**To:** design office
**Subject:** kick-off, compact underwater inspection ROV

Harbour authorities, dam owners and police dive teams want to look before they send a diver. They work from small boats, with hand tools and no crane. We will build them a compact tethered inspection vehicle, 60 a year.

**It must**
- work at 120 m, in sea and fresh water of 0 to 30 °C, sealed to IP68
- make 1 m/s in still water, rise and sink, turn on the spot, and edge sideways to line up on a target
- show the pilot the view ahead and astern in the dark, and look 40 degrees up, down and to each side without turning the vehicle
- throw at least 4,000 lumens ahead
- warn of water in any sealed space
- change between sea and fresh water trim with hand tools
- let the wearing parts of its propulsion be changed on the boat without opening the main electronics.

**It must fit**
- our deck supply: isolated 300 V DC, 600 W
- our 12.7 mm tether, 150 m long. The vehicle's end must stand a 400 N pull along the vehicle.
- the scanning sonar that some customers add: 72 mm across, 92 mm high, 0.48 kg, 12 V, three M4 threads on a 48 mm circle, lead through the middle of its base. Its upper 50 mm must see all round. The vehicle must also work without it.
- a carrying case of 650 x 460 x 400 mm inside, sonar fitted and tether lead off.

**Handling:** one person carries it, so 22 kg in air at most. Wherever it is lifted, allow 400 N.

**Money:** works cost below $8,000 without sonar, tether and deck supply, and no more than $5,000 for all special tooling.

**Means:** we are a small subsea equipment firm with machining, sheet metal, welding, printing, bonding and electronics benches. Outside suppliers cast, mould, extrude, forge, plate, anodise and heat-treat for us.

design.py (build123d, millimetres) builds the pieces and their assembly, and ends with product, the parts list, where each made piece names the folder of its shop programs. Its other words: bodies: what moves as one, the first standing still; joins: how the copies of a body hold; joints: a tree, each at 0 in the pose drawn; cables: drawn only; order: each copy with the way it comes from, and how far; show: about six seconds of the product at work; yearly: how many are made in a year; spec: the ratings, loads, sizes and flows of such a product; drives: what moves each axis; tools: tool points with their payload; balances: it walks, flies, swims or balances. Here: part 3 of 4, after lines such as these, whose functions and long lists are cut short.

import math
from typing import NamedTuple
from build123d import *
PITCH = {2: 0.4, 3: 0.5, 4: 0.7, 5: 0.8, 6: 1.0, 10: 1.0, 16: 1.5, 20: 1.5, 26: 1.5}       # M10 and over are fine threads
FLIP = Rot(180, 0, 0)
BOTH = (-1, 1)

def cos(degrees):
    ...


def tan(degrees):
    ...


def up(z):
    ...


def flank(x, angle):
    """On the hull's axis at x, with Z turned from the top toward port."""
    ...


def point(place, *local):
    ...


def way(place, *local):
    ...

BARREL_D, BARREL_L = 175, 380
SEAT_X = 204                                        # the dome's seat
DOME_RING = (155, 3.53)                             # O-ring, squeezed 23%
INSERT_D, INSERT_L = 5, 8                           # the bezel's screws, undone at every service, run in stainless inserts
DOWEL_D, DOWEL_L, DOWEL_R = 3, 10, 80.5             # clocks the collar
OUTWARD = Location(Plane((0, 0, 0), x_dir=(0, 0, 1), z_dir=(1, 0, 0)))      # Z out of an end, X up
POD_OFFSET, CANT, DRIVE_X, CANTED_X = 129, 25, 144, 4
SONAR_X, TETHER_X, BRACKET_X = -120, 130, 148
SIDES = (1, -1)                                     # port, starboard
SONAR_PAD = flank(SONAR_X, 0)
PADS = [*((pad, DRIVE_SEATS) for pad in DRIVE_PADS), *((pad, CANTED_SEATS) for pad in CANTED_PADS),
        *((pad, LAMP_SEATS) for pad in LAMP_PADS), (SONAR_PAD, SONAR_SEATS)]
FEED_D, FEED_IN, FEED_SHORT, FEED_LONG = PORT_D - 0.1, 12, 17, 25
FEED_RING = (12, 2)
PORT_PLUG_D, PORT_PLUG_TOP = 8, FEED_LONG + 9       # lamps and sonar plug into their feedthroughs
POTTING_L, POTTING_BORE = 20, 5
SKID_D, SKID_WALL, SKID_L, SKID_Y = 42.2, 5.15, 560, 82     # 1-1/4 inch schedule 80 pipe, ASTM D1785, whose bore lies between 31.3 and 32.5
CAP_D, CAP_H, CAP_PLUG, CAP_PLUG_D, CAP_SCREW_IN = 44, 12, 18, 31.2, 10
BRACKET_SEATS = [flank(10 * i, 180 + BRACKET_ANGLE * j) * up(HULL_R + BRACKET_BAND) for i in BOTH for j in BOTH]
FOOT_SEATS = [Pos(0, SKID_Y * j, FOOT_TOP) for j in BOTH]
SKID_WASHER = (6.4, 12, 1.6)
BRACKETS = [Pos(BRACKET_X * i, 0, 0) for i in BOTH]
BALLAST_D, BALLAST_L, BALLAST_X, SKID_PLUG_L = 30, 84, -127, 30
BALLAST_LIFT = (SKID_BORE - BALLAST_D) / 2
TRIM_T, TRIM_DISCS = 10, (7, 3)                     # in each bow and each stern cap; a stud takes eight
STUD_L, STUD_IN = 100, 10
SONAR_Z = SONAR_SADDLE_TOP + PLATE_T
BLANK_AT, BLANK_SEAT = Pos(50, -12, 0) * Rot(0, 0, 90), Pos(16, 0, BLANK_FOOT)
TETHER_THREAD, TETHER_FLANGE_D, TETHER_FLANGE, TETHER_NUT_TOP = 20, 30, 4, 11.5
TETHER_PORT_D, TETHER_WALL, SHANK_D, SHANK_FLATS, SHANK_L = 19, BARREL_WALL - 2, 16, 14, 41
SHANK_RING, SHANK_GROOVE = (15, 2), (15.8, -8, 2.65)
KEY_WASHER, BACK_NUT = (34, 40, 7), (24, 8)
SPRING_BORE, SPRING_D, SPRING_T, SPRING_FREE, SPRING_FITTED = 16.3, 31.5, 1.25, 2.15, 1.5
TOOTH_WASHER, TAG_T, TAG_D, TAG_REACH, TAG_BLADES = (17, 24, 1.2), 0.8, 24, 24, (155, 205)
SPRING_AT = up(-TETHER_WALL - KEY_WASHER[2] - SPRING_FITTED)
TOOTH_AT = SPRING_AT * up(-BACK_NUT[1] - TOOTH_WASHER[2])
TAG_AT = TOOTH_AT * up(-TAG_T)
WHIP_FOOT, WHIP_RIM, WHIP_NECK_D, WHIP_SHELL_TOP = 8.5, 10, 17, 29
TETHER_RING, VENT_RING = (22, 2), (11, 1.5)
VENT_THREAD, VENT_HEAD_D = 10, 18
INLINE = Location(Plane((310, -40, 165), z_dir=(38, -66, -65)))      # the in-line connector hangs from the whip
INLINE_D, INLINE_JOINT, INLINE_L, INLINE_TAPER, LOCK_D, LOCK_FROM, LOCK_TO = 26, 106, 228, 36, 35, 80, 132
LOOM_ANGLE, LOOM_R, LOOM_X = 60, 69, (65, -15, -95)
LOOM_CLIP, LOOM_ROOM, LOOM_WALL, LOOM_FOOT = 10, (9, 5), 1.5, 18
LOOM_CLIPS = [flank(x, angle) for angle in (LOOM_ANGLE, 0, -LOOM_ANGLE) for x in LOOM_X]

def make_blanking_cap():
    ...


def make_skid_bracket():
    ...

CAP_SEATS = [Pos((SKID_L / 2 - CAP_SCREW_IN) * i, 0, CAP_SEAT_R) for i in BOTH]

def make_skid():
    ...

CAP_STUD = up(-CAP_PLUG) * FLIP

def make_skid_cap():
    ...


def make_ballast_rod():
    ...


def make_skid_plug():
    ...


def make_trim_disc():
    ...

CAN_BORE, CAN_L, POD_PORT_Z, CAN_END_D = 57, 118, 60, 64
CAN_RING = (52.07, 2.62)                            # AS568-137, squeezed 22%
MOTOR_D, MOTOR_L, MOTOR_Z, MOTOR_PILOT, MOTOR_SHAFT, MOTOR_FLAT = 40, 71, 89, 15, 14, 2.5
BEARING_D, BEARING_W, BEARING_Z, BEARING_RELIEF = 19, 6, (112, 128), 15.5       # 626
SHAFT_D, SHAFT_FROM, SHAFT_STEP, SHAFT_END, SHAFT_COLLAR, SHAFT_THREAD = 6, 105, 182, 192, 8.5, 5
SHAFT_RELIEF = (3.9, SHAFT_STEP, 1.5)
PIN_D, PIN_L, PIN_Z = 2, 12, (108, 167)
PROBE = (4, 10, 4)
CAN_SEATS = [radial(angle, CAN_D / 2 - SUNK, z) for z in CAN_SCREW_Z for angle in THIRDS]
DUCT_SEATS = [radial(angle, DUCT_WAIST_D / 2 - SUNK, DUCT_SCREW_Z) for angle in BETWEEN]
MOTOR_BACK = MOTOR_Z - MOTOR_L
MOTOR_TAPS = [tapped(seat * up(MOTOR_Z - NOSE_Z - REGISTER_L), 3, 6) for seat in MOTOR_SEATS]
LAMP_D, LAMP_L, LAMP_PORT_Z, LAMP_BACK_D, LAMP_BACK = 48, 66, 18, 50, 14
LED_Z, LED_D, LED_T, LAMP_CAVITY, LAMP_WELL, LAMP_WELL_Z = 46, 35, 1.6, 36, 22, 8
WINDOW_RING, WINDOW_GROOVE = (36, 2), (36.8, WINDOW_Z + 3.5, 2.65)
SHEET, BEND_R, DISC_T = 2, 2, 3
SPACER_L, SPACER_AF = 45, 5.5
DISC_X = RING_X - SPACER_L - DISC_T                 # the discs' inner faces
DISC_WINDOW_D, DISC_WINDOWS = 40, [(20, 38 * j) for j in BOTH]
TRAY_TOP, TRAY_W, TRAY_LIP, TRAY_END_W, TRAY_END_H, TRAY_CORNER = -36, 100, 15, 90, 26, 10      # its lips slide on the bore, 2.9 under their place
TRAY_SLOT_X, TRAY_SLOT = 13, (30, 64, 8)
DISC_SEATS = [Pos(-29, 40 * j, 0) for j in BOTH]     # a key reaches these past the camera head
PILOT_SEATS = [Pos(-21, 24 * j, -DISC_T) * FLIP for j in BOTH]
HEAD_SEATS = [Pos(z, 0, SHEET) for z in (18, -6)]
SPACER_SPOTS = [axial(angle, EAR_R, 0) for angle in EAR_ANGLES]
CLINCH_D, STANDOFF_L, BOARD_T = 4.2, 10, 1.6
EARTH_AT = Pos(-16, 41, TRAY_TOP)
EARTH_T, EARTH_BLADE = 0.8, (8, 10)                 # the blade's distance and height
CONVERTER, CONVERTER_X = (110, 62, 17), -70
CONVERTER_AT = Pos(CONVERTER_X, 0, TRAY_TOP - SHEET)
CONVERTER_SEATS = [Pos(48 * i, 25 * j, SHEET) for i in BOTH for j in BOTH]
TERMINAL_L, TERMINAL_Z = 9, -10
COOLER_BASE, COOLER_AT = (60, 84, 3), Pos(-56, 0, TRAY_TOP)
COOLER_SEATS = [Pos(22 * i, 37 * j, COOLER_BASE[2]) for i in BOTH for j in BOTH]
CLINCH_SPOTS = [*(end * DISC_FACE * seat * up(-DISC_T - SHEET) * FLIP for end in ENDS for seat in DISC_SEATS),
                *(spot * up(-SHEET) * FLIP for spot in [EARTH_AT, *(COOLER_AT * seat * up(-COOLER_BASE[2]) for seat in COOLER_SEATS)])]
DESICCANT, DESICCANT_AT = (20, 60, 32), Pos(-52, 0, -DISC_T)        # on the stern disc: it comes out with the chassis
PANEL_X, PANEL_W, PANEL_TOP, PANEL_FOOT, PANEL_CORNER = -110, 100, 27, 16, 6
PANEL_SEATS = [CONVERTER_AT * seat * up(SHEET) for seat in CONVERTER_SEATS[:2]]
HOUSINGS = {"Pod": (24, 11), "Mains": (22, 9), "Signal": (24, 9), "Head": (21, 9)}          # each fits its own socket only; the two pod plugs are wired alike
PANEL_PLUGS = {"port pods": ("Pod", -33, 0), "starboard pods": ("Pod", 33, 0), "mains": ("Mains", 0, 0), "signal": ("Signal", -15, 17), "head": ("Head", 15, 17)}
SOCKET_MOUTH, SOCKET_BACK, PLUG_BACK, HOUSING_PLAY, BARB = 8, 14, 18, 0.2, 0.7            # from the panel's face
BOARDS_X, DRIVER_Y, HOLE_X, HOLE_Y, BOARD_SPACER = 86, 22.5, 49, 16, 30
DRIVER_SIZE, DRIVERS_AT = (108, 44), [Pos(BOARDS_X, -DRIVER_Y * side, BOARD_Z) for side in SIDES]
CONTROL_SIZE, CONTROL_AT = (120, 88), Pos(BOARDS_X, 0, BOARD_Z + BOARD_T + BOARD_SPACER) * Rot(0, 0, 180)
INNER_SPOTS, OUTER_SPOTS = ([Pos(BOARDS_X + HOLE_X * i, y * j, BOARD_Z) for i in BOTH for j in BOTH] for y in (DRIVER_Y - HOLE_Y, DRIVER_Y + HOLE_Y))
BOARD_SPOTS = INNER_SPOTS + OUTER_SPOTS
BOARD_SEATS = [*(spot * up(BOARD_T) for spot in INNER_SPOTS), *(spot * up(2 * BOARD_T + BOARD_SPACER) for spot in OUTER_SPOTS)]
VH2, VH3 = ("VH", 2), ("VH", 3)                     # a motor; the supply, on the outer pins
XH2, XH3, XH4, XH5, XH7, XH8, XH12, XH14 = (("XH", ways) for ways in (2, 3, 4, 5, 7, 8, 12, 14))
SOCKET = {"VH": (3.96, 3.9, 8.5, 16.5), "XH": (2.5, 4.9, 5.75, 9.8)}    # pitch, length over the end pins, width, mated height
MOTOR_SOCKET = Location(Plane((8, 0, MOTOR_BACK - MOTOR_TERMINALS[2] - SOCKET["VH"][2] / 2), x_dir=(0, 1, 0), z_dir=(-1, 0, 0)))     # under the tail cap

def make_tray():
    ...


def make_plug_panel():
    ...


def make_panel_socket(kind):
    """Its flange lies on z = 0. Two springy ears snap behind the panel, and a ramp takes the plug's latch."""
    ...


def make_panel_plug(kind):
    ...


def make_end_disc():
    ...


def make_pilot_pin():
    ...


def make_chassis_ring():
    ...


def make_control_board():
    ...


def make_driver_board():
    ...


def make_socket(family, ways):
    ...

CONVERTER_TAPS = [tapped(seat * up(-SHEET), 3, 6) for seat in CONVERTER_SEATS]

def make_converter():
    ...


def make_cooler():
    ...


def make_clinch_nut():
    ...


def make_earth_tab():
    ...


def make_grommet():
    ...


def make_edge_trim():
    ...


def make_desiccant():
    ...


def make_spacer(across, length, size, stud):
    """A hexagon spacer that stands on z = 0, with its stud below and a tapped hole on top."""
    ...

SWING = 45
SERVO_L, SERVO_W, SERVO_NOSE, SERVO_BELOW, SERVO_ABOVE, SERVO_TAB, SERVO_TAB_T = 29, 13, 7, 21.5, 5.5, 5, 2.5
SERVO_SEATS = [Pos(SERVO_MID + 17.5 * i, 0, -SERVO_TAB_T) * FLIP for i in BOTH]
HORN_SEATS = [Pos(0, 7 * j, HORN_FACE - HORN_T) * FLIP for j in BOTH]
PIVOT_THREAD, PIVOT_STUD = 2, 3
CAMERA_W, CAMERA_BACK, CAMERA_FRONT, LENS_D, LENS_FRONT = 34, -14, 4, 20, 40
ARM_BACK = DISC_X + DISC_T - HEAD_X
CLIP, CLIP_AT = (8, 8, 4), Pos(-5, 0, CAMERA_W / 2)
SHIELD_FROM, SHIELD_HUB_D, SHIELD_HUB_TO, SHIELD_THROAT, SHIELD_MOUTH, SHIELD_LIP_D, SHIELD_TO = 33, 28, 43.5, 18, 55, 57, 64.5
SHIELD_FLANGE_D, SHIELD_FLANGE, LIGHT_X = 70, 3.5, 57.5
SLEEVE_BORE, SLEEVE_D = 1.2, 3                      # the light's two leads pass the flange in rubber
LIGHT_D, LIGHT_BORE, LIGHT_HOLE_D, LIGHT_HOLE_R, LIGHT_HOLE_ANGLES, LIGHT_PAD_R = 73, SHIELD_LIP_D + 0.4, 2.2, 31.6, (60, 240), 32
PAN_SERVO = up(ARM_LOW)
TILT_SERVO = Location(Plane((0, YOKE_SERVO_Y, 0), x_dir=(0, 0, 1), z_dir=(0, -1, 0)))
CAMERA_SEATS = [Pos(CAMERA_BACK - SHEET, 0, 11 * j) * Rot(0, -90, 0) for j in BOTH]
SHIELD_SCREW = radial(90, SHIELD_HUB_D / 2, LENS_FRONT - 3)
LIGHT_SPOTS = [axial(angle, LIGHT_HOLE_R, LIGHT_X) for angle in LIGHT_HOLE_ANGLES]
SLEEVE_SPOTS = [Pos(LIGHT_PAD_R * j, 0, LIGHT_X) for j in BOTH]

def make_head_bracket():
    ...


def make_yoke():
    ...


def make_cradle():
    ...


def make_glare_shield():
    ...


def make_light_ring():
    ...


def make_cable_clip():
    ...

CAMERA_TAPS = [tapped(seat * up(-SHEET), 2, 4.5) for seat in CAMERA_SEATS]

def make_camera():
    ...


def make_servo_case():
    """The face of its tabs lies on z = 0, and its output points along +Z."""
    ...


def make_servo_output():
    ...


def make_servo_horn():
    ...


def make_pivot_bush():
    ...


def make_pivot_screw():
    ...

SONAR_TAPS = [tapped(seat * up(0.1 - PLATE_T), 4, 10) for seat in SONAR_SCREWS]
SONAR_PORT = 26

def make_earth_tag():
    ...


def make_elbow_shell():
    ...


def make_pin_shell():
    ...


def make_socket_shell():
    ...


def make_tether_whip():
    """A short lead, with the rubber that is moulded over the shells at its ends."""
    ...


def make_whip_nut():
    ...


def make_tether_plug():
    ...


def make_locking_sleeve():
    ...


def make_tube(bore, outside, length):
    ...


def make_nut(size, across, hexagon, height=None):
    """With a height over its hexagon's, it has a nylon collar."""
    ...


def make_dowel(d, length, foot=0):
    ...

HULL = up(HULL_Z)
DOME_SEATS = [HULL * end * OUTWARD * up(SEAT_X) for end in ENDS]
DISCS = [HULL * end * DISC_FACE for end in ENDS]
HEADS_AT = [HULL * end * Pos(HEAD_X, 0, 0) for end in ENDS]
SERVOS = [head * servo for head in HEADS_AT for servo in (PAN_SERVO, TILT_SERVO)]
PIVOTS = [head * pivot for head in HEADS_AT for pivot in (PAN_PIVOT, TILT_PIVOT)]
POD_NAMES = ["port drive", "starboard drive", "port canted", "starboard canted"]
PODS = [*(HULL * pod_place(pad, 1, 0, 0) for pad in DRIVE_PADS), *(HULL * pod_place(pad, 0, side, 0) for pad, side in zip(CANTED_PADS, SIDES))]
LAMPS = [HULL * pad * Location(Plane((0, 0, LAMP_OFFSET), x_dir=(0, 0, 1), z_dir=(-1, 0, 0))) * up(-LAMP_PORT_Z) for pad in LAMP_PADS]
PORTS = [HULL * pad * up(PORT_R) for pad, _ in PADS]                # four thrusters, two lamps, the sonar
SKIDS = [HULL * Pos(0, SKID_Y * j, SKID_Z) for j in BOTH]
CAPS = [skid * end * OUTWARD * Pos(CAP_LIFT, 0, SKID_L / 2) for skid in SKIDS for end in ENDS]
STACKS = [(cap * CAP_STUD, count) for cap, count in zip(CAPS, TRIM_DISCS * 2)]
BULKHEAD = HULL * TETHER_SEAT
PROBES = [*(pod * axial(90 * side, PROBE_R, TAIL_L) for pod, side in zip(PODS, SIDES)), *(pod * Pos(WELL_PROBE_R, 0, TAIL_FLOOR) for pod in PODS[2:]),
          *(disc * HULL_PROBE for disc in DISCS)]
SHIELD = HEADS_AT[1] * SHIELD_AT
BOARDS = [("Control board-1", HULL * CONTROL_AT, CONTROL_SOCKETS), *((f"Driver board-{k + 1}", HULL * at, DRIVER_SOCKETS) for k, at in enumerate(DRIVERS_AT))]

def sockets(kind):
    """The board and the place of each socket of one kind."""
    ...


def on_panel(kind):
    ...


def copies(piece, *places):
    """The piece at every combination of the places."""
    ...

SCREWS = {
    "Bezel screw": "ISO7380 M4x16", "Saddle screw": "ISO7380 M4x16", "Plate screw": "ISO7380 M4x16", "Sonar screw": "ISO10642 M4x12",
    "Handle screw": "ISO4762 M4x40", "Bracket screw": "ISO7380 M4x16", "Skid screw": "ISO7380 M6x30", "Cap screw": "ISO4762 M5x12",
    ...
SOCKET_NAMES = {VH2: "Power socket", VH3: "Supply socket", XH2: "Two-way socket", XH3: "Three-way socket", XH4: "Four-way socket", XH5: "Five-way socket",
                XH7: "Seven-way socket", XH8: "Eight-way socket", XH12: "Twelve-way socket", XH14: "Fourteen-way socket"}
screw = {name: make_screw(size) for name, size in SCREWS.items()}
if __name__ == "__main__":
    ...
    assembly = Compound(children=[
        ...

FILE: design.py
        *copies(make_nut(SHANK_D, *BACK_NUT), BULKHEAD, [SPRING_AT, TAG_AT], FLIP),  # Back nut
        BULKHEAD * TOOTH_AT * make_tube(*TOOTH_WASHER),  # Tooth washer-1
        BULKHEAD * TAG_AT * make_earth_tag(),  # Earth tag-1
        BULKHEAD * make_tether_whip(),  # Tether whip-1
        BULKHEAD * make_elbow_shell(),  # Elbow shell-1
        BULKHEAD * make_whip_nut(),  # Whip nut-1
        INLINE * make_pin_shell(),  # Pin shell-1
        INLINE * make_socket_shell(),  # Socket shell-1
        INLINE * make_tether_plug(),  # Tether plug-1
        INLINE * make_locking_sleeve(),  # Locking sleeve-1
        *copies(make_skid_bracket(), HULL, BRACKETS),  # Skid bracket
        *copies(screw["Bracket screw"], HULL, BRACKETS, BRACKET_SEATS),  # Bracket screw
        *copies(make_skid(), SKIDS),  # Skid
        *copies(make_ballast_rod(), SKIDS, OUTWARD * Pos(BALLAST_LIFT, 0, BALLAST_X)),  # Ballast rod
        *copies(make_skid_plug(), SKIDS, OUTWARD * Pos(BALLAST_LIFT, 0, BRACKET_X)),  # Skid plug
        *copies(make_tube(*SKID_WASHER), HULL, FOOT_SEATS, BRACKETS),  # Skid washer
        *copies(screw["Skid screw"], HULL, FOOT_SEATS, BRACKETS, up(SKID_WASHER[2])),  # Skid screw
        *copies(make_skid_cap(), CAPS),  # Skid cap
        *copies(make_dowel(6, STUD_L, -STUD_L), CAPS, CAP_STUD * up(STUD_L - STUD_IN)),  # Trim stud
        *copies(make_trim_disc(), [stack * up(n * TRIM_T) for stack, count in STACKS for n in range(count)]),  # Trim disc
        *copies(make_nut(6, 10, 5.2, 7), [stack * up(count * TRIM_T) for stack, count in STACKS]),  # Trim nut
        *copies(screw["Cap screw"], SKIDS, CAP_SEATS),  # Cap screw
        HULL * make_tray(),  # Tray-1
        *copies(make_tube(3, CLINCH_D, STANDOFF_L), HULL, BOARD_SPOTS, up(-STANDOFF_L)),  # Standoff
        *copies(make_clinch_nut(), HULL, CLINCH_SPOTS),  # Clinch nut
        HULL * EARTH_AT * make_earth_tab(),  # Earth tab-1
        HULL * EARTH_AT * up(EARTH_T) * screw["Earth screw"],  # Earth screw-1
        HULL * Pos(TRAY_SLOT_X, 0, TRAY_TOP) * make_edge_trim(),  # Edge trim-1
        HULL * CONVERTER_AT * make_converter(),  # Converter-1
        *copies(screw["Converter screw"], HULL * CONVERTER_AT, CONVERTER_SEATS[2:]),  # Converter screw
        HULL * COOLER_AT * make_cooler(),  # Cooler-1
        *copies(screw["Cooler screw"], HULL * COOLER_AT, COOLER_SEATS),  # Cooler screw
        HULL * make_plug_panel(),  # Plug panel-1
        *copies(screw["Panel screw"], HULL, PANEL_SEATS),  # Panel screw
        *copies(make_panel_socket("Pod"), on_panel("Pod")),  # Pod socket
        *copies(make_panel_plug("Pod"), on_panel("Pod")),  # Pod plug
        *copies(make_panel_socket("Mains"), on_panel("Mains")),  # Mains socket
        *copies(make_panel_plug("Mains"), on_panel("Mains")),  # Mains plug
        *copies(make_panel_socket("Signal"), on_panel("Signal")),  # Signal socket
        *copies(make_panel_plug("Signal"), on_panel("Signal")),  # Signal plug
        *copies(make_panel_socket("Head"), on_panel("Head")),  # Head socket
        *copies(make_panel_plug("Head"), on_panel("Head")),  # Head plug
        DISCS[1] * DESICCANT_AT * make_desiccant(),  # Desiccant-1
        HULL * CONTROL_AT * make_control_board(),  # Control board-1
        *copies(make_driver_board(), HULL, DRIVERS_AT),  # Driver board
        *copies(make_spacer(SPACER_AF, BOARD_SPACER, 3, 6), HULL, OUTER_SPOTS, up(BOARD_T)),  # Board spacer
        *copies(screw["Board screw"], HULL, BOARD_SEATS),  # Board screw
        *copies(make_socket(*VH2), [at for _, at in sockets(VH2)]),  # Power socket
        *copies(make_socket(*VH3), [at for _, at in sockets(VH3)]),  # Supply socket
        *copies(make_socket(*XH2), [at for _, at in sockets(XH2)]),  # Two-way socket
        *copies(make_socket(*XH3), [at for _, at in sockets(XH3)]),  # Three-way socket
        *copies(make_socket(*XH4), [at for _, at in sockets(XH4)]),  # Four-way socket
        *copies(make_socket(*XH5), [at for _, at in sockets(XH5)]),  # Five-way socket
        *copies(make_socket(*XH7), [at for _, at in sockets(XH7)]),  # Seven-way socket
        *copies(make_socket(*XH8), [at for _, at in sockets(XH8)]),  # Eight-way socket
        *copies(make_socket(*XH12), [at for _, at in sockets(XH12)]),  # Twelve-way socket
        *copies(make_socket(*XH14), [at for _, at in sockets(XH14)]),  # Fourteen-way socket
        *copies(make_end_disc(), DISCS),  # End disc
        *copies(make_pilot_pin(), DISCS, PILOT_SEATS),  # Pilot pin
        *copies(make_grommet(), DISCS, [Pos(x, y, 0) for x, y in DISC_WINDOWS]),  # Grommet
        *copies(screw["Disc screw"], DISCS, DISC_SEATS),  # Disc screw
        DISCS[0] * BLANK_AT * make_blanking_cap(),  # Blanking cap-1
        DISCS[0] * BLANK_AT * BLANK_SEAT * screw["Stowage screw"],  # Stowage screw-1
        *copies(make_spacer(SPACER_AF, SPACER_L, 3, 6), DISCS, SPACER_SPOTS),  # Chassis spacer
        *copies(make_chassis_ring(), DISCS, up(SPACER_L)),  # Chassis ring
        *copies(screw["Ring screw"], DISCS, SPACER_SPOTS, up(SPACER_L + DISC_T)),  # Ring screw
        *copies(make_head_bracket(), HEADS_AT),  # Head bracket
        *copies(screw["Head screw"], DISCS, HEAD_SEATS),  # Head screw
        *copies(make_yoke(), HEADS_AT),  # Yoke
        *copies(make_cradle(), HEADS_AT),  # Cradle
        *copies(make_camera(), HEADS_AT),  # Camera
        *copies(screw["Camera screw"], HEADS_AT, CAMERA_SEATS),  # Camera screw
        *copies(make_servo_case(), SERVOS),  # Servo case
        *copies(make_servo_output(), SERVOS),  # Servo output
        *copies(make_servo_horn(), SERVOS),  # Servo horn
        *copies(screw["Servo screw"], SERVOS, SERVO_SEATS),  # Servo screw
        *copies(screw["Horn screw"], SERVOS, HORN_SEATS),  # Horn screw
        *copies(make_pivot_bush(), PIVOTS),  # Pivot bush
        *copies(make_pivot_screw(), PIVOTS),  # Pivot screw
        SHIELD * make_glare_shield(),  # Glare shield-1
        SHIELD * SHIELD_SCREW * screw["Shield screw"],  # Shield screw-1
        *copies(make_tube(SLEEVE_BORE, SLEEVE_D, SHIELD_FLANGE), SHIELD, SLEEVE_SPOTS, up(-SHIELD_FLANGE)),  # Lead sleeve
        SHIELD * up(LIGHT_X) * make_light_ring(),  # Light ring-1
        *copies(screw["Light screw"], SHIELD, LIGHT_SPOTS, up(BOARD_T)),  # Light screw
        HEADS_AT[1] * CLIP_AT * make_cable_clip(),  # Cable clip-1
    ])


# ---------------------------------------------------------------- pieces

PVC, HDPE, ALLOY, SHEET_ALLOY, STAINLESS = "PVC", "HDPE", "aluminium 6061-T6", "aluminium 5052-H32", "stainless steel 316"
YELLOW, BLACK, GREY, ANODISED = "#e8c410 plastic", "black plastic", "#55595c plastic", "black anodised"


def made(material, finish, *names):
    return {name: {"folder": name.lower().replace(" ", "_"), "material": material, "finish": finish} for name in names}


def bought(name, material, finish, grams=None, **more):
    return {"bought": name, "material": material, "finish": finish, **({"grams": grams} if grams else {}), **more}


def thread(place, size, length, male=False):
    return {"male": male, "d": size, "pitch": PITCH[size], "from": place.position, "to": point(place, 0, 0, -length)}


def threads(holes):
    return [thread(hole.place, hole.tap, hole.tap_depth) for hole in holes]


def o_ring(size):
    return bought("ORING {}x{}".format(*size), "rubber NBR", "black rubber")


MOTOR = "brushed DC motor 40 x 71, 36 V 110 W, 0.17 N m at 5000 rpm"
SERVO = "mini metal-gear servo 29 x 13, 5 V, 250:1, 0.35 N m"

WHIP = "moulded whip 0.3 m, aramid core potted in steel shells, right-angle wet-mate socket with captive nut to in-line pins, 10 ways, 600 V 10 A, 2 kN"
INLINE_SET = "in-line wet-mate cable end with shrouded socket contacts and locking sleeve, aramid core potted in its steel shell, 10 ways, 600 V 10 A, 2 kN"
CONNECTORS = {"Pod": ("Mini-Fit Jr 10-way 9 A", 4), "Mains": ("Mate-N-Lok 3-way 600 V 13 A shrouded", 3),
              "Signal": ("Micro-Fit 14-way 5 A", 2), "Head": ("Micro-Fit 12-way 5 A", 2)}
# No bare aluminium meets steel in the water: cans and ducts are PVC, each wet aluminium piece is hard anodised but for its threads and dry seats,
# and the screws in those threads are set in isolating paste.
pieces = {
    **made(PVC, YELLOW, "Barrel", "Collar", "Bezel", "Drive saddle", "Canted saddle", "Lamp saddle", "Sonar saddle", "Motor can", "Duct", "Lamp shroud"),
    **made(PVC, BLACK, "Skid", "Skid cap", "Tail cap"),
    **made(HDPE, BLACK, "Handle"),                  # it floats, high up
    **made(PVC, GREY, "Skid bracket", "Skid plug", "Sonar plate", "Blanking cap"),
    **made("acrylic", "clear", "Dome", "Lamp window"),
    **made(STAINLESS, "stainless steel", "Short feedthrough", "Drive dog", "Propeller shaft", "Ballast rod", "Trim disc"),
    **made(ALLOY, ANODISED, "Nose", "Duct spider", "Lamp housing", "Long feedthrough", "Yoke", "Glare shield"),
    **made(ALLOY, "aluminium", "Motor mount", "Bearing spacer", "Seal spacer", "Key washer", "Pilot pin"),
    **made(SHEET_ALLOY, ANODISED, "End disc", "Chassis ring", "Head bracket", "Cradle"),
    **made(SHEET_ALLOY, "aluminium", "Tray", "Plug panel"),
    **made("FR4", "green", "Control board", "Driver board", "Light ring"),
    **{name: bought(size, STAINLESS, "stainless steel") for name, size in SCREWS.items()},
    **{name: bought(f"JST {family} {ways}-way board socket with keyed plug, {10 if family == 'VH' else 3} A", "PA6", "white plastic", 0.4 * ways)
       for (family, ways), name in SOCKET_NAMES.items()},
    **{f"{kind} {half}": bought(f"{family} {text}", "PA6", "white plastic", grams)
       for kind, (family, grams) in CONNECTORS.items() for half, text in (("socket", "snap-in panel socket"), ("plug", "keyed plug with latch"))},
    "Dome O-ring": o_ring(DOME_RING), "Port O-ring": o_ring(FEED_RING), "Can O-ring": o_ring(CAN_RING),
    "Window O-ring": o_ring(WINDOW_RING), "Tether O-ring": o_ring(TETHER_RING), "Shank O-ring": o_ring(SHANK_RING), "Vent O-ring": o_ring(VENT_RING),
    "Motor socket": bought("JST VH 2-way side-entry socket with keyed plug, 10 A", "PA6", "white plastic", 1),
    "Port connector": bought("round 4-way socket 8 mm with keyed plug, for potting, 3 A", "PA6", BLACK, 2),
    "Collar insert": bought(f"INSERT M4x{INSERT_L}", STAINLESS, "stainless steel"),
    "Collar dowel": bought(f"ISO2338 {DOWEL_D}x{DOWEL_L}", STAINLESS, "stainless steel"),
    "Drive pin": bought(f"ISO2338 {PIN_D}x{PIN_L}", STAINLESS, "stainless steel"),
    "Propeller washer": bought("ISO7089 M5", STAINLESS, "stainless steel"),
    "Skid washer": bought("ISO7089 M6", STAINLESS, "stainless steel"),
    "Propeller nut": bought("ISO7040 M5", STAINLESS, "stainless steel"),
    "Trim stud": bought(f"ROD M6x{STUD_L}", STAINLESS, "stainless steel"),
    "Trim nut": bought("ISO7040 M6", STAINLESS, "stainless steel"),
    "Back nut": bought(f"ISO4035 M{SHANK_D}x{PITCH[SHANK_D]}", STAINLESS, "stainless steel"),
    "Disc spring": bought(f"disc spring DIN 2093 B, {SPRING_D} x {SPRING_BORE} x {SPRING_T}, free height {SPRING_FREE}", "stainless spring steel 301", "stainless steel", 5.6),
    "Tooth washer": bought("tooth lock washer for an M16 gland", STAINLESS, "stainless steel", 1.5),
    "Earth tag": bought("earth tag for an M16 gland, two blades 6.3 x 0.8", "brass C260", "tin", 3),
    "Loom clip": bought("cable clip 9 x 5 with a foot for cementing", PVC, "white plastic", 1),
    "Standoff": bought(f"STANDOFF M3x{STANDOFF_L}", "mild steel S235", "zinc steel"),
    "Clinch nut": bought("CLINCH M3", "mild steel S235", "zinc steel"),
    "Earth tab": bought("earth tab 6.3 x 0.8, bent, for M3", "brass C260", "tin", 0.7),
    "Grommet": bought("open grommet for a 40 mm hole in 3 mm sheet", "rubber EPDM", "black rubber", 4),
    "Edge trim": bought("edge trim for 2 mm sheet, cut to length", "rubber EPDM", "black rubber", 4),
    "Bearing inner ring": bought("BEARING 626", "bearing steel 100Cr6", "steel"),
    "Bearing outer ring": bought("BEARING 626", "bearing steel 100Cr6", "steel"),
    "Lip seal": bought("spring-loaded rotary pressure seal 6 x 16 x 4 with a PTFE-faced lip, 20 bar", "rubber FKM", "black rubber", 1),
    "Potting": bought("epoxy potting compound", "resin", "black plastic", 1),
    "Motor case": bought(MOTOR, "mild steel S235", "zinc steel", 340, threads=threads(MOTOR_TAPS)),
    "Motor rotor": bought(MOTOR, "steel C45", "steel", 140),
    "Right propeller": bought("propeller 62 x 44, 3 blades, right hand, 5 mm pin drive", "PA6-GF30", BLACK, 8),
    "Left propeller": bought("propeller 62 x 44, 3 blades, left hand, 5 mm pin drive", "PA6-GF30", BLACK, 8),
    "Leak probe": bought("two-electrode leak probe with keyed plug, self-adhesive", "FR4", "white plastic", 0.3),
    "LED module": bought("COB LED module 36 V 30 W, 3600 lm, with a current regulator that folds back at 55 C, on a lead with a keyed plug", ALLOY, "white paint", 6),
    "Reflector": bought("LED reflector 36 mm, 70 degrees", "PC", "chrome", 2),
    "Sonar": bought("scanning sonar head 650 kHz, 12 V 3 W, 300 m, on a lead with a keyed plug", "acetal (POM)", "#2b2d30 plastic", 480, threads=threads(SONAR_TAPS)),
    "Tether bulkhead": bought("wet-mate bulkhead connector with pin contacts, shank M16 x 1.5 with flats, 10 ways, 600 V 10 A", STAINLESS, "blackened steel", 85,
                              threads=[thread(up(-TETHER_WALL), SHANK_D, SHANK_L - TETHER_WALL, male=True),
                                       thread(up(WHIP_FOOT), TETHER_THREAD, WHIP_FOOT - TETHER_FLANGE, male=True)]),
    "Tether whip": bought(WHIP, "rubber CR", "black rubber", 140),
    "Elbow shell": bought(WHIP, STAINLESS, "blackened steel", 18),
    "Pin shell": bought(WHIP, STAINLESS, "blackened steel", 50, threads=[thread(up(INLINE_JOINT), INLINE_D, INLINE_JOINT - LOCK_FROM, male=True)]),
    "Whip nut": bought(WHIP, STAINLESS, "blackened steel", 22, threads=[thread(up(WHIP_RIM), TETHER_THREAD, WHIP_RIM - TETHER_FLANGE)]),
    "Tether plug": bought(INLINE_SET, "rubber CR", "black rubber", 60),
    "Socket shell": bought(INLINE_SET, STAINLESS, "blackened steel", 45),
    "Locking sleeve": bought(INLINE_SET, "acetal (POM)", "#c0281e plastic", 28, threads=[thread(up(INLINE_JOINT), INLINE_D, INLINE_JOINT - LOCK_FROM)]),
    "Vent plug": bought("vacuum test plug M10 x 1", STAINLESS, "stainless steel", 17, threads=[thread(Location(), VENT_THREAD, 11, male=True)]),
    "Converter": bought("isolated DC bus converter 300 V to 36 V, 600 W, 97%, with fuse, thermal cut-out and plug-in terminals", ALLOY, ANODISED, 300, threads=threads(CONVERTER_TAPS)),
    "Desiccant": bought("silica gel cartridge 25 g, self-adhesive", "PC", "orange plastic", 35),
    "Cooler": bought("finned heat sink 60 x 84 x 22, 0.8 K/W, with a guarded ball-bearing fan 12 V 1.2 W and a thermistor", "aluminium 6063-T6", ANODISED, 105),
    **{name: bought(f"hexagon spacer M3 x {length}, male-female", ALLOY, "aluminium", grams, threads=[thread(Location(), 3, 6, male=True), thread(up(length), 3, 7)])
       for name, length, grams in (("Chassis spacer", SPACER_L, 3.2), ("Board spacer", BOARD_SPACER, 2.1))},
    "Camera": bought("colour CCD camera 1/3 inch, 700 lines, 4 mm auto-iris lens, 12 V 1.5 W", ALLOY, BLACK, 55, threads=threads(CAMERA_TAPS)),
    "Lead sleeve": bought(f"silicone sleeving {SLEEVE_D} x {SLEEVE_BORE}, cut to length", "silicone", "black rubber", 0.03),
    "Cable clip": bought("cable clip 8 x 8, self-adhesive", "PA6", BLACK, 0.2),
    "Servo case": bought(SERVO, "PA6", BLACK, 20),
    "Servo output": bought(SERVO, "brass C360", "brass", 2),
    "Servo horn": bought("round servo horn 20 mm, 25-tooth spline", "PA6-GF30", "white plastic", 1),
    "Pivot bush": bought("flanged plain bush 3 x 4.5 x 5", "acetal (POM)", "white plastic", 0.2),
    "Pivot screw": bought("shoulder screw 3 x 6, M2", STAINLESS, "stainless steel", 0.7, threads=[thread(Location(), PIVOT_THREAD, PIVOT_STUD, male=True)]),
}
pieces["Propeller shaft"]["threads"] = [thread(up(SHAFT_END), SHAFT_THREAD, SHAFT_END - SHAFT_STEP - SHAFT_RELIEF[2], male=True)]


# ---------------------------------------------------------------- bodies, joints and joins

def named(piece, k, each=1):
    """The copies of a piece that belong to unit k, when every unit has so many."""
    return [f"{piece}-{k * each + n + 1}" for n in range(each)]


def one(piece, k):
    return f"{piece}-{k + 1}"


def propeller(k):
    return one("Left propeller" if k % 2 else "Right propeller", k // 2)


bodies, joints, drives = {"hull": []}, [], []
PANEL_SOCKETS, PLUGS = ([one(f"{kind} {half}", k) for kind in HOUSINGS for k in range(len(on_panel(kind)))] for half in ("socket", "plug"))
joins = [["Desiccant-1", "End disc-2", "glue"], ["Cable clip-1", "Camera-2", "glue"], *([sleeve, "Glare shield-1", "press"] for sleeve in named("Lead sleeve", 0, 2)),
         *([clip, "Barrel-1", "glue"] for clip in named("Loom clip", 0, len(LOOM_CLIPS))),
         *([socket, "Plug panel-1", "snap"] for socket in PANEL_SOCKETS), *([plug, socket, "snap"] for plug, socket in zip(PLUGS, PANEL_SOCKETS)),
         # The cable ends come with their rubber bonded to the shells.
         ["Tether whip-1", "Elbow shell-1", "glue"], ["Tether whip-1", "Pin shell-1", "glue"], ["Tether plug-1", "Socket shell-1", "glue"],
         # These clinch themselves: the sheet flows into a knurled undercut
         *([insert, "Tray-1", "press"] for insert in named("Standoff", 0, len(BOARD_SPOTS)) + named("Clinch nut", 0, len(CLINCH_SPOTS))),
         *([one(name, k), board, "solder"] for kind, name in SOCKET_NAMES.items() for k, (board, _) in enumerate(sockets(kind)))]
SADDLES = [*named("Drive saddle", 0, 2), *named("Canted saddle", 0, 2), *named("Lamp saddle", 0, 2), "Sonar saddle-1"]
FEEDTHROUGHS = named("Short feedthrough", 0, 4) + named("Long feedthrough", 0, 3)
joins += [[one("Potting", k), tube, "glue"] for k, tube in enumerate(FEEDTHROUGHS)]
joins += [[one("Port connector", k), tube, "glue"] for k, tube in enumerate(FEEDTHROUGHS[4:])]

# PVC to PVC is solvent cement. Dry screws in the thrusters and the camera heads, and the trim studs, are set with threadlocker.
# A lip seal's rubber case is 0.2 over the size that is drawn
for k, (name, pod) in enumerate(zip(POD_NAMES, PODS)):
    shaft = one("Propeller shaft", k)
    bodies[f"{name} rotor"] = [*(one(piece, k) for piece in ("Motor rotor", "Drive dog", "Set screw", "Propeller washer", "Propeller nut")),
                               shaft, propeller(k), *named("Drive pin", k, 2), *named("Bearing inner ring", k, 2)]
    joints.append({"name": name, "type": "hinge", "on": "hull", "moves": f"{name} rotor", "at": point(pod, 0, 0, BEARING_Z[1]), "axis": way(pod, 0, 0, 1)})
    # At full thrust and 15 bar the propeller takes 0.15 N m, and seals and bearings 0.015.
    drives.append({"joint": name, "by": [one("Motor case", k), one("Motor rotor", k)], "rated": 0.17, "peak": 0.2, "speed": 30000})
    joins += [[SADDLES[k], one("Motor can", k), "glue"], [one("Leak probe", k), one("Tail cap", k), "glue"], [one("Motor socket", k), one("Motor case", k), "solder"],
              *([part, shaft, "press"] for part in [one("Drive pin", 2 * k), *named("Bearing inner ring", k, 2)]),
              *([seal, one("Nose", k), "press"] for seal in named("Lip seal", k, 2))]

for k, (name, head) in enumerate(zip(("front", "rear"), HEADS_AT)):
    pan, tilt = 2 * k, 2 * k + 1
    carried = {n: [one("Servo output", n), one("Servo horn", n), one("Pivot screw", n), *named("Horn screw", n, 2)] for n in (pan, tilt)}
    bodies[f"{name} yoke"] = [one("Yoke", k), *carried[pan], one("Servo case", tilt), *named("Servo screw", tilt, 2), one("Pivot bush", tilt)]
    bodies[f"{name} camera"] = [one("Cradle", k), one("Camera", k), *carried[tilt], *named("Camera screw", k, 2)]
    joints += [{"name": f"{name} pan", "type": "hinge", "on": "hull", "moves": f"{name} yoke", "at": head.position, "axis": [0, 0, 1], "range": [-SWING, SWING]},
               {"name": f"{name} tilt", "type": "hinge", "on": f"{name} yoke", "moves": f"{name} camera", "at": head.position, "axis": way(head, 0, -1, 0),
                "range": [-SWING, SWING]}]
    drives += [{"joint": f"{name} {axis}", "by": [one("Servo case", n), one("Servo output", n)], "rated": 0.2, "peak": 0.35, "speed": 60}
               for axis, n in (("pan", pan), ("tilt", tilt))]
    joins += [[one("Collar", k), "Barrel-1", "glue"], [SADDLES[4 + k], one("Lamp shroud", k), "glue"], [one("Leak probe", 4 + k), one("End disc", k), "glue"],
              [one("Pivot bush", pan), one("Head bracket", k), "press"], [one("Pivot bush", tilt), one("Yoke", k), "press"],
              *([pin, one("End disc", k), "press"] for pin in named("Pilot pin", k, 2)),
              # The inserts are heat-set: the PVC flows into their knurls
              *([insert, one("Collar", k), "press"] for insert in named("Collar insert", k, 8)),
              # A horn is pushed on its servo's spline, and the pivot opposite keeps it there
              *([one("Servo horn", n), one("Servo output", n), "press"] for n in (pan, tilt))]
bodies["rear camera"] += ["Glare shield-1", "Shield screw-1", "Light ring-1", "Cable clip-1", *named("Light screw", 0, 2), *named("Lead sleeve", 0, 2)]


# ---------------------------------------------------------------- order of assembly

def put(names, place=None, travel=30, side=(0, 0, 1)):
    """One step: the copies come from that side of the place."""
    step = {"put": names if isinstance(names, list) else [names]}
    return {**step, "from": way(place, *side), "travel": travel} if place else step


def each(names, place, seats, travel=25):
    return [put(name, place * seat, travel) for name, seat in zip(names, seats)]


def stretched(name):
    """A closed rubber ring that is stretched or folded into its groove"""
    return {"put": [name], "in_place": "opened"}


def group(name, *steps):
    return {"group": name, "steps": list(steps)}


BACK, OUT, IN = (0, 0, -1), (1, 0, 0), (-1, 0, 0)


def saddle_screws(k):
    first = sum(len(seats) for _, seats in PADS[:k])
    pad, seats = PADS[k]
    return each([one("Saddle screw", first + n) for n in range(len(seats))], HULL * pad, seats, 18)


def feedthrough_steps(k):
    socket = [put(one("Port connector", k - 4), PORTS[k], 20)] if k >= 4 else []
    return group(f"feedthrough {k + 1}", put(FEEDTHROUGHS[k]), *socket, {"put": [one("Potting", k)], "in_place": "poured"}, *map(stretched, named("Port O-ring", k, 2)))


def thruster_steps(k):
    """The leads hang out of the can's tail while the cartridge goes in, and are plugged there."""
    pod, name = PODS[k], POD_NAMES[k]
    bearings = [[inner, outer] for inner, outer in zip(named("Bearing inner ring", k, 2), named("Bearing outer ring", k, 2))]
    pins, seals, rings = named("Drive pin", k, 2), named("Lip seal", k, 2), named("Can O-ring", k, 2)
    return [
        feedthrough_steps(k),
        group(f"{name} shaft", put(one("Propeller shaft", k)), put(bearings[0], pod, 20, BACK), put(one("Bearing spacer", k), pod, 80),
              put(bearings[1], pod, 70), put(pins[0], pod, 15, (0, 1, 0))),
        group(f"{name} motor", put([one("Motor case", k), one("Motor rotor", k)]), put(one("Drive dog", k), pod, 15), put(one("Set screw", k), pod, 8, OUT),
              put(one("Motor mount", k), pod), put(named("Motor screw", k, 2), pod), put(one("Motor socket", k), pod, 10, BACK)),
        group(f"{name} cartridge", put(one("Nose", k)), put(seals[0], pod, 15), put(one("Seal spacer", k), pod, 15), put(seals[1], pod, 15),
              put(f"@{name} shaft", pod, 105, BACK), put(f"@{name} motor", pod, 25, BACK), put(named("Mount screw", k, 3), pod, 80, BACK), put(one("Duct spider", k), pod, 50),
              put(named("Spider screw", k, 3), pod, 55), put(pins[1], pod, 15, (0, 1, 0)), put(propeller(k), pod, 40),
              put(one("Propeller washer", k), pod, 20), put(one("Propeller nut", k), pod, 20), stretched(rings[1])),
        group(f"{name} tail", put(one("Tail cap", k)), put(one("Leak probe", k), pod, 20), stretched(rings[0])),
        group(f"{name} thruster", put(one("Motor can", k)), put(SADDLES[k], pod, 20, IN), put(f"@feedthrough {k + 1}", pod, 25, IN),
              put(f"@{name} cartridge", pod, 120), put(f"@{name} tail", pod, 25, BACK), *each(named("Can screw", k, 6), pod, CAN_SEATS, 15),
              put(one("Duct", k), pod, 60), *each(named("Duct screw", k, 3), pod, DUCT_SEATS, 15)),
        put(f"@{name} thruster", pod, 40, OUT), *saddle_screws(k)]


def lamp_steps(k):
    """The module's lead is drawn out through the port, and plugged on the feedthrough before that goes in."""
    lamp = LAMPS[k]
    return [
        feedthrough_steps(4 + k),
        group(f"window {k + 1}", put(one("Lamp window", k)), stretched(one("Window O-ring", k))),
        group(f"lamp insert {k + 1}", put(one("Lamp housing", k)), put(one("LED module", k), lamp), put(named("LED screw", k, 2), lamp),
              put(one("Reflector", k), lamp), put(f"@window {k + 1}", lamp, 15)),
        group(f"lamp {k + 1}", put(one("Lamp shroud", k)), put(SADDLES[4 + k], lamp, 20, IN), put(f"@lamp insert {k + 1}", lamp, 80, BACK),
              put(f"@feedthrough {5 + k}", lamp, 45, IN), put(named("Lamp screw", k, 2), lamp, 15, OUT)),
        put(f"@lamp {k + 1}", lamp, 40, OUT), *saddle_screws(4 + k)]


def servo_steps(n):
    return [put([one("Servo case", n), one("Servo output", n)], SERVOS[n], 15, BACK), put(named("Servo screw", n, 2), SERVOS[n], 25, BACK),
            put(one("Pivot screw", n), PIVOTS[n], 12)]


def horn_steps(n):
    return [put(one("Servo horn", n), SERVOS[n], 3, BACK), put(named("Horn screw", n, 2), SERVOS[n], 8, BACK)]


def head_groups(k):
    head, pan, tilt = HEADS_AT[k], 2 * k, 2 * k + 1
    light = [put("Glare shield-1", SHIELD, 12), put("Shield screw-1", SHIELD * SHIELD_SCREW, 8), put(named("Lead sleeve", 0, 2), SHIELD, 12),
             put("Light ring-1", SHIELD, 12), put(named("Light screw", 0, 2), SHIELD, 15), put("Cable clip-1", head, 10)]
    return [
        group(f"cradle {k + 1}", put(one("Cradle", k)), *horn_steps(tilt), put(one("Camera", k), head, 30, OUT),
              put(named("Camera screw", k, 2), head, 10, IN), *(light if k else [])),
        group(f"yoke {k + 1}", put(one("Yoke", k)), put(one("Pivot bush", tilt), PIVOTS[tilt], 8, BACK), *horn_steps(pan),
              put(f"@cradle {k + 1}", head, 35, OUT), *servo_steps(tilt)),
        group(f"bracket {k + 1}", put(one("Head bracket", k)), put(one("Pivot bush", pan), PIVOTS[pan], 8, BACK))]


def head_module(k):
    """Disc, camera head and ring, on two screws and one plug. The front one lays the panel open; the rear one comes out with the chassis."""
    disc = DISCS[k]
    stowed = [put("Desiccant-1", disc, 10, BACK)] if k else [put("Blanking cap-1", disc, 10), put("Stowage screw-1", disc, 25)]
    return group(f"head {k + 1}", put(one("End disc", k)), put(named("Pilot pin", k, 2), disc, 10, BACK), *map(stretched, named("Grommet", k, 2)),
                 put(one("Leak probe", 4 + k), disc, 10, BACK), *stowed,
                 put(f"@bracket {k + 1}", disc), put(named("Head screw", k, 2), disc, 70), put(f"@yoke {k + 1}", disc, 45), *servo_steps(2 * k),
                 put(named("Chassis spacer", k, 3), disc, 20), put(one("Chassis ring", k), disc, 60), put(named("Ring screw", k, 3), disc, 20))


def head_steps(k):
    return [put(f"@head {k + 1}", DISCS[k], 70), put(named("Disc screw", k, 2), DISCS[k], 70)]


def board_group(board):
    return group(board.lower(), put(board),
                 put([one(name, k) for kind, name in SOCKET_NAMES.items() for k, (on, _) in enumerate(sockets(kind)) if on == board], HULL, 10))


def dome_steps(k):
    seat = DOME_SEATS[k]
    return [put(one("Dome O-ring", k), seat, 60), put(one("Dome", k), seat, 60), put(one("Bezel", k), seat, 90), put(named("Bezel screw", k, 8), seat)]


def skid_steps(k):
    return [put(one("Skid", k), HULL, 20, BACK), put(one("Ballast rod", k), HULL, SKID_L / 2, IN), put(one("Skid plug", k), HULL, SKID_L / 2, OUT),
            put(named("Skid washer", k, 2), HULL, 10), put(named("Skid screw", k, 2), HULL)]


def cap_steps(k):
    stack, count = STACKS[k]
    first = sum(before for _, before in STACKS[:k])
    return [group(f"cap {k + 1}", put(one("Skid cap", k)), put(one("Trim stud", k), stack, 15), *(put(one("Trim disc", first + n), stack, STUD_L) for n in range(count)),
                  put(one("Trim nut", k), stack, STUD_L)),
            put(f"@cap {k + 1}", CAPS[k], CAP_PLUG + STUD_L), put(one("Cap screw", k), HULL, 20)]


def from_inside(name):
    """Through the stern, and up onto the bulkhead's shank."""
    return {"put": [name], "path": [[0, 0, -SHANK_L], [SEAT_X - TETHER_X + SHANK_L, 0, 0]]}


order = [
    put("Barrel-1"),
    *({"put": [one("Loom clip", k)], "path": [way(clip, *BACK) * 10, [-BARREL_L / 2 - LOOM_CLIP - clip.position.X, 0, 0]]} for k, clip in enumerate(LOOM_CLIPS)),
    *(step for k, seat in enumerate(DOME_SEATS) for step in (put(one("Collar dowel", k), seat, 10), put(one("Collar", k), seat, 25), put(named("Collar insert", k, 8), seat, 12))),
    *(step for k in range(4) for step in thruster_steps(k)),
    *(step for k in range(2) for step in lamp_steps(k)),
    feedthrough_steps(6), put("@feedthrough 7", HULL, 20), put("Sonar saddle-1", HULL, 45), *saddle_screws(6),
    group("sonar", put("Sonar-1"), put("Sonar plate-1", HULL, 10, BACK), put(named("Sonar screw", 0, 3), HULL, 20, BACK)),
    put("@sonar", HULL, 30), put(named("Plate screw", 0, 4), HULL, 20),
    group("bulkhead", put("Tether bulkhead-1"), stretched("Tether O-ring-1"), stretched("Shank O-ring-1")), put("@bulkhead", HULL, 50),
    *map(from_inside, ("Key washer-1", "Disc spring-1", "Back nut-1", "Tooth washer-1", "Earth tag-1", "Back nut-2")),
    put("Handle-1", HULL, 20), put(named("Handle screw", 0, 4), HULL, 60),
    *(board_group(board) for board, _, _ in BOARDS), *head_groups(0), *head_groups(1), head_module(0), head_module(1),
    group("chassis", put("Tray-1"), *each(named("Clinch nut", 0, len(CLINCH_SPOTS)), HULL, CLINCH_SPOTS, 8),
          put(named("Standoff", 0, len(BOARD_SPOTS)), HULL, 15, BACK), stretched("Edge trim-1"), put("Earth tab-1", HULL, 10), put("Earth screw-1", HULL, 15),
          put("Converter-1", HULL, 20, BACK), put(named("Converter screw", 0, 2), HULL, 15), put("Plug panel-1", HULL, 30), put(named("Panel screw", 0, 2), HULL, 70),
          put("Cooler-1", HULL, 70), put(named("Cooler screw", 0, 4), HULL, 40), put(PANEL_SOCKETS, HULL, 20, IN),
          put("@driver board-1", HULL, 30), put("@driver board-2", HULL, 30),
          put(named("Board screw", 0, 4), HULL), put(named("Board spacer", 0, 4), HULL), put("@control board-1", HULL, 30), put(named("Board screw", 1, 4), HULL),
          *head_steps(1)),
    # The looms lie in their clips, and their plugs hang out of the bow, while the wired chassis slides in from astern.
    put("@chassis", HULL, 420, OUT), *(put(plug, HULL, SEAT_X + PANEL_X + 10, IN) for plug in PLUGS), *head_steps(0), *dome_steps(0), *dome_steps(1),
    put("Vent O-ring-1", HULL, 10, BACK), put("Vent plug-1", HULL, 20, BACK),
    group("undercarriage", put(named("Skid bracket", 0, 2)), *skid_steps(0), *skid_steps(1), *(step for k in range(4) for step in cap_steps(k))),
    put("@undercarriage", HULL, 40, BACK), *(step for k, bracket in enumerate(BRACKETS) for step in each(named("Bracket screw", k, 4), HULL * bracket, BRACKET_SEATS, 18)),
    put(["Tether whip-1", "Elbow shell-1", "Whip nut-1", "Pin shell-1"], HULL, 20), put(["Tether plug-1", "Socket shell-1", "Locking sleeve-1"], INLINE, 45),
]


# ---------------------------------------------------------------- cables

def at(place, spot, heading, body="hull"):
    return [body, point(place, *spot), way(place, *heading)]


def back(points):
    return [[body, spot, -heading] for body, spot, heading in points[::-1]]


def bent(r, *corners):
    """A way through these corners in the hull, with bends of radius r."""
    corners = [Vector(corner) for corner in corners]
    ways = [(b - a).normalized() for a, b in zip(corners, corners[1:])]
    spots = [(corners[0], ways[0])]
    for corner, a, b in zip(corners[1:], ways, ways[1:]):
        half = a.get_angle(b) / 2
        spots += [(corner - a * r * tan(half), a), (corner + (b - a).normalized() * r * (1 / cos(half) - 1), a + b), (corner + b * r * tan(half), b)]
    return [at(HULL, spot, heading) for spot, heading in spots + [(corners[-1], ways[-1])]]


def beside(points, offset):
    """A way that keeps its distance from another, without twisting about it."""
    parallel, before = [], points[0][2]
    for body, spot, heading in points:
        offset = offset - (before + heading) * offset.dot(heading) / (1 + before.dot(heading))
        parallel.append([body, spot + offset, heading])
        before = heading
    return parallel


def cable(d, colour, *points):
    return {"d": d, "finish": f"{colour} rubber", "through": list(points)}


def ribbon(d, colours, *points, across=(1, 0, 0)):
    """Wires that run side by side, and end in a row across."""
    return [cable(d, colour, *back(beside(back(points), Vector(across) * d * (k - (len(colours) - 1) / 2)))) for k, colour in enumerate(colours)]


def in_hull(place, *spot):
    return point(HULL.inverse() * place, *spot)


def into(board, name, z, pin=0):
    """The last corners of a lead that comes down from z into a board's plug; pin is its place from the plug's middle, in pitches."""
    _, place, table = BOARDS[board]
    (family, _), x, y = table[name]
    pitch, _, _, height = SOCKET[family]
    top = in_hull(place, x + pin * pitch, y, BOARD_T + height)
    return [Vector(top.X, top.Y, z), top]


def at_panel(name, x, dy=0, dz=0):
    """In line with one of the panel's plugs."""
    _, y, z = PANEL_PLUGS[name]
    return Vector(x, y + dy, z + dz)


PAIR, SERVO_WIRES = ("red", "black"), ("brown", "red", "orange")
SIDE_NAMES = {1: "port", -1: "starboard"}
PLUG_X, SOCKET_X = PANEL_X - PLUG_BACK, PANEL_X + SOCKET_BACK           # where the leads enter
TAIL_X, TAIL_R = PLUG_X - 12, 11                    # the looms' tails hang here, ahead of the plugs
RISER_X = TRAY_SLOT_X - 3


def wall(x, angle, r=LOOM_R, across=0):
    return point(flank(x, angle), 0, across, r)


def tail(angle, name, *corners):
    """From a loom's last clip to its plug: drawn straight, it hangs out of the bow."""
    return bent(TAIL_R, wall(LOOM_X[-1], angle), *corners, at_panel(name, TAIL_X), at_panel(name, PLUG_X))


def clipped(r, corners, angle, join, lay, end):
    """A lead that joins a loom at x = join, lies in its clips, and follows its tail; lay is its place there: across, and outward."""
    joined, last = (wall(x, angle, LOOM_R + lay[1], lay[0]) for x in (join, LOOM_X[-1]))
    return bent(r, *corners, joined, last)[:-1] + beside(end, last - wall(LOOM_X[-1], angle))


def thruster_cables(k):
    pod, side, canted = PODS[k], SIDES[k % 2], k >= 2
    gap, angle = -MOTOR_D / 2 - 2.4, LOOM_ANGLE * side
    mouth = [in_hull(PORTS[k], 0, 0, -FEED_IN - inward) for inward in (0, 8.5)]
    loop = tail(angle, f"{SIDE_NAMES[side]} pods", wall(TAIL_X, angle), (TAIL_X, -57 * side, -23), (TAIL_X, -33 * side, -23))
    lead = (clipped(8, [*mouth, wall(CANTED_X - 2, 90 * side)], angle, LOOM_X[1] + 15, (-2.2 * side, 0), loop) if canted else
            clipped(8, mouth, angle, LOOM_X[0] + 15, (2.2 * side, 0), loop))

    def out(across, along):
        return [at(pod, (gap - 8.5, across, POD_PORT_Z + along), IN), *beside(lead, point(pod, 0, across, along) - pod.position)]

    wires = [cable(1.8, colour, at(pod * MOTOR_SOCKET, (j * SOCKET["VH"][0] / 2, 0, SOCKET["VH"][3]), (0, 0, 1)), at(pod, (gap - 0.6, 1.5 * j, MOTOR_BACK + 6), (0, 0, 1)),
                   at(pod, (gap, j, POD_PORT_Z - 9.2), (0, 0, 1)), *out(j, -0.7)) for j, colour in zip(BOTH, PAIR)]
    from_well = [at(pod, (13.6, 0, 10.8), (1, 0, 1)), at(pod, (22, 3 * side, 21), (0, 0.6 * side, 1)),
                 at(pod, (10, 20 * side, 38), (-1, 0.5 * side, 0.5))] if canted else []
    return [*wires, cable(1.4, "blue", at(PROBES[k], (0, 0, PROBE[2]), (0, 0, 1)), *from_well, at(pod, (-14, 18.5 * side, 54), (-0.8, -0.6 * side, 0.6)),
                          at(pod, (gap + 1, 7.5 * side, POD_PORT_Z + 1), (-0.3, -side, 0)), *out(0, 1.1))]


def port_plug(k, across=0):
    """A lead's end on top of a port connector."""
    return at(PORTS[k], (0, across, PORT_PLUG_TOP), BACK)


def potted(k, inward):
    """The first corners of a lead from a port connector's foot, through the resin into the hull."""
    return [in_hull(PORTS[k], 0, 0, z) for z in (2 - FEED_IN + POTTING_L, -FEED_IN - inward)]


def lamp_cables(k):
    lamp, side = LAMPS[k], SIDES[k]
    name = f"{SIDE_NAMES[side]} pods"
    return [*(cable(1.4, colour, at(lamp, (0, 4 * j, LED_Z), BACK), at(lamp, (5, j, LAMP_PORT_Z + 10), BACK), port_plug(4 + k, j)) for j, colour in zip(BOTH, PAIR)),
            *ribbon(1.4, PAIR, *bent(5.5, *potted(4 + k, 6), (TAIL_X, -56 * side, -31), (PLUG_X - 6, -24 * side, -31), at_panel(name, PLUG_X - 6, 9 * side),
                                     at_panel(name, PLUG_X, 9 * side)), across=(0, 1, 0))]


def hull_cables():
    """From the bulkhead and the sonar's port."""
    def under(x, y, r):
        """Out of the shank's end, and forward."""
        return [in_hull(BULKHEAD, u, y, -SHANK_L - drop) for u, drop in ((x, 0), (x, r + 0.5), (x - 24, r + 0.5))]

    def blade(n, beyond):
        return in_hull(BULKHEAD * TAG_AT * Rot(0, 0, TAG_BLADES[n]), TAG_REACH + beyond, 0, TAG_T / 2)

    join, turn, fork, loop = LOOM_X[0] + 12, blade(1, 8), LOOM_X[-1] - 13, TAIL_X - 1
    mains = tail(0, "mains", wall(fork, 0), (TAIL_X + 6, 42, 50), (TAIL_X + 6, 42, 27), (TAIL_X, 0, 27))
    return [*(cable(2, colour, *clipped(7, under(1, 2.8 + 1.05 * j, 7), 0, join, (2.2 + 1.05 * j, -1), mains)) for j, colour in zip(BOTH, PAIR)),
            cable(2, "green", *bent(7, *under(3, -5, 7)[:2], (turn.X, turn.Y, under(0, 0, 7)[1].Z), turn, blade(1, 0))),
            cable(2, "green", *clipped(7, [blade(0, 0), blade(0, 8)], 0, join, (2.2, 1), mains)),
            cable(3.5, "grey", *bent(12.2, *under(-2, -1.5, 12), *(wall(x, 0, across=-2.3) for x in (join, fork)), (loop, -47, 45), (loop, -47, 17),
                                     *(at_panel("signal", x, -4) for x in (loop, PLUG_X)))),
            cable(3, "grey", at(HULL * SONAR_PAD, (0, 0, SONAR_Z + SONAR_PORT), BACK), port_plug(6)),
            cable(3, "grey", *bent(10.5, *potted(6, 11), (loop, 26, 60), (loop, 26, 38.5), (loop, -9, 38.5), *(at_panel("signal", x, 6) for x in (loop, PLUG_X))))]

def head_cables(k):
    """Each lead leaves its unit in a loose bow, and passes a window of the end disc. In the bow it lies in a loop, so that the head is plugged in beside the mouth."""
    head, name = HEADS_AT[k], ("front", "rear")[k]
    camera, near, far = f"{name} camera", TAIL_X - 4.5, TAIL_X - 8

    def window(y, z):
        return in_hull(head, ARM_BACK - DISC_T / 2, y, z)

    def to_panel(x, dy, dz):
        return [at_panel("head", x, dy, dz), at_panel("head", PLUG_X, dy, dz)]

    def to_board(z, pin):
        return into(0, "rear head", z, pin)

    probe = [in_hull(PROBES[4 + k], 0, 0, PROBE[2] + rise) for rise in (0, 5.5)]
    probe += [wall(probe[1].X, (180 - angle) * SIDES[1 - k], LOOM_R + 1) for angle in (14, 35, 60)]
    if k:
        inside = {"camera": bent(8.4, window(-40, 28), (DISC_X - 8, -40, 28), *to_board(25, -5.5)),
                  "pan": bent(4.5, window(-32, 10), (DISC_X - 3.5, -32, 10), (DISC_X - 10, -32, 21), (DISC_X - 30, -32, 21), *to_board(21, -2.5)),
                  "tilt": bent(4.5, window(38, 24), (DISC_X - 10, 38, 24), (DISC_X - 44, -20, 22), *to_board(22, 0.5)),
                  "probe": bent(4.8, *probe, (DISC_X - 6, -53, -12), (DISC_X - 12, -51, 21), (DISC_X - 44, -49, 21), *to_board(21, 3.5))}
    else:
        inside = {"camera": bent(8.4, window(-40, 28), (near, 40, 28), (near, 34, 56), (near, -30, 56), (near, -30, 19), *to_panel(near, -6, 2)),
                  "pan": bent(4.5, window(-32, 10), (far, 32, 10), (far, 44, -6), (far, -34, -6), (far, -24, 14), *to_panel(far, -2, -3)),
                  "tilt": bent(4.5, window(38, 24), (far, -38, 24), (far, -52, 34), (far, -26, 62), (far, 20, 62), *to_panel(far, 3, 2)),
                  "probe": bent(4.8, *probe, (far + 1, 55, -12), (far + 1, 54, 17), *to_panel(near, 8, 0))}
    row = (1, 0, 0) if k else (0, 1, 0)
    leads = [
        cable(2.4, "black", at(head, (CAMERA_BACK, 0, 0), IN, camera), at(head, (-21, 0, 0), IN, camera), at(head, (-35, -20, -4), (0, -1, 0)),
              at(head, (-34, -42, 10), (-0.2, -0.1, 1)), *inside["camera"]),
        *ribbon(1, SERVO_WIRES, at(head * PAN_SERVO, (SERVO_NOSE - SERVO_L, 0, -16), IN), at(head, (-40, -16, -54), (-0.2, -1, 0.5)),
                at(head, (-42, -32, -12), (0, 0, 1)), *inside["pan"], across=row),
        *ribbon(1, SERVO_WIRES, at(head * TILT_SERVO, (SERVO_NOSE, 0, -16), OUT, f"{name} yoke"), at(head, (-22, 42, 38), IN), *inside["tilt"], across=row),
        cable(1.4, "blue", *inside["probe"])]
    if k:
        from_clip = [*(at(head * CLIP_AT, (u, 0, CLIP[2] / 2), IN, camera) for u in (9, -6)), at(head, (-21, -6, 13), (-0.6, -0.7, -0.5), camera),
                     at(head, (-37, -26, 14), (-0.4, -0.6, 0.6)), *bent(4.5, window(-34, 30), (DISC_X - 14, -34, 28), (DISC_X - 46, -34, 26), *to_board(26, 5.5))]
        for j, colour in zip(BOTH, PAIR[::-1]):
            leads.append(cable(1, colour, *(at(head, (LIGHT_X - u, LIGHT_PAD_R * j, 0), IN, camera) for u in (0, SHIELD_FLANGE)),
                               at(head, (SHIELD_FROM + 3, 17 * j, 2), (-1, -0.5 * j, 0.2), camera), at(head, (26, 9 * j, 7), (-1, -0.9 * j, 0.7), camera),
                               *beside(from_clip, Vector(0, j / 2, 0))))
    return leads


def terminal(y, z):
    """The first corners of a lead out of the converter's terminal block, and up through the tray's slot to z."""
    start = in_hull(HULL * CONVERTER_AT, CONVERTER[0] / 2 + TERMINAL_L, y, TERMINAL_Z)
    return [start, (RISER_X, y, start.Z), (RISER_X, y, z)]


def side_cables(n):
    """On the chassis: from one pod socket to the boards, and what feeds and commands that side's driver."""
    side, low, wires = SIDES[n], -2.5, []
    name, leaks = f"{SIDE_NAMES[side]} pods", f"{SIDE_NAMES[side]} leaks"
    for lane, (socket, d, slant) in enumerate((("lamp", 1.4, (10, 0)[n]), ("canted motor", 1.8, 18), ("drive motor", 1.8, 18))):
        y, (above, top) = -30 * side + 3 * (lane - 1), into(1 + n, socket, low)
        wires += ribbon(d, PAIR, *bent(7, (SOCKET_X, y, low), (above.X - slant, y, low), above, top))
    for j in BOTH:
        wires.append(cable(1.4, "blue", *bent(5, at_panel(name, SOCKET_X, j - 7 * side, 3), at_panel(name, SOCKET_X + 15, j - 7 * side, 3),
                                              (20, j - 46 * side, 21), *into(0, leaks, 21, j * side))))
    above, top = into(0, f"{SIDE_NAMES[side]} driver", 20)
    return [*wires, *ribbon(2.4, PAIR, *bent(8.5, *terminal(-DRIVER_Y * side, -0.8), *into(1 + n, "supply", -0.8)), across=(0, 1, 0)),
            cable(1.3, "grey", *bent(4.5, top, above, (above.X, -50 * side, 20), (above.X - 7, -50 * side, -9), *into(1 + n, "control", -9)))]
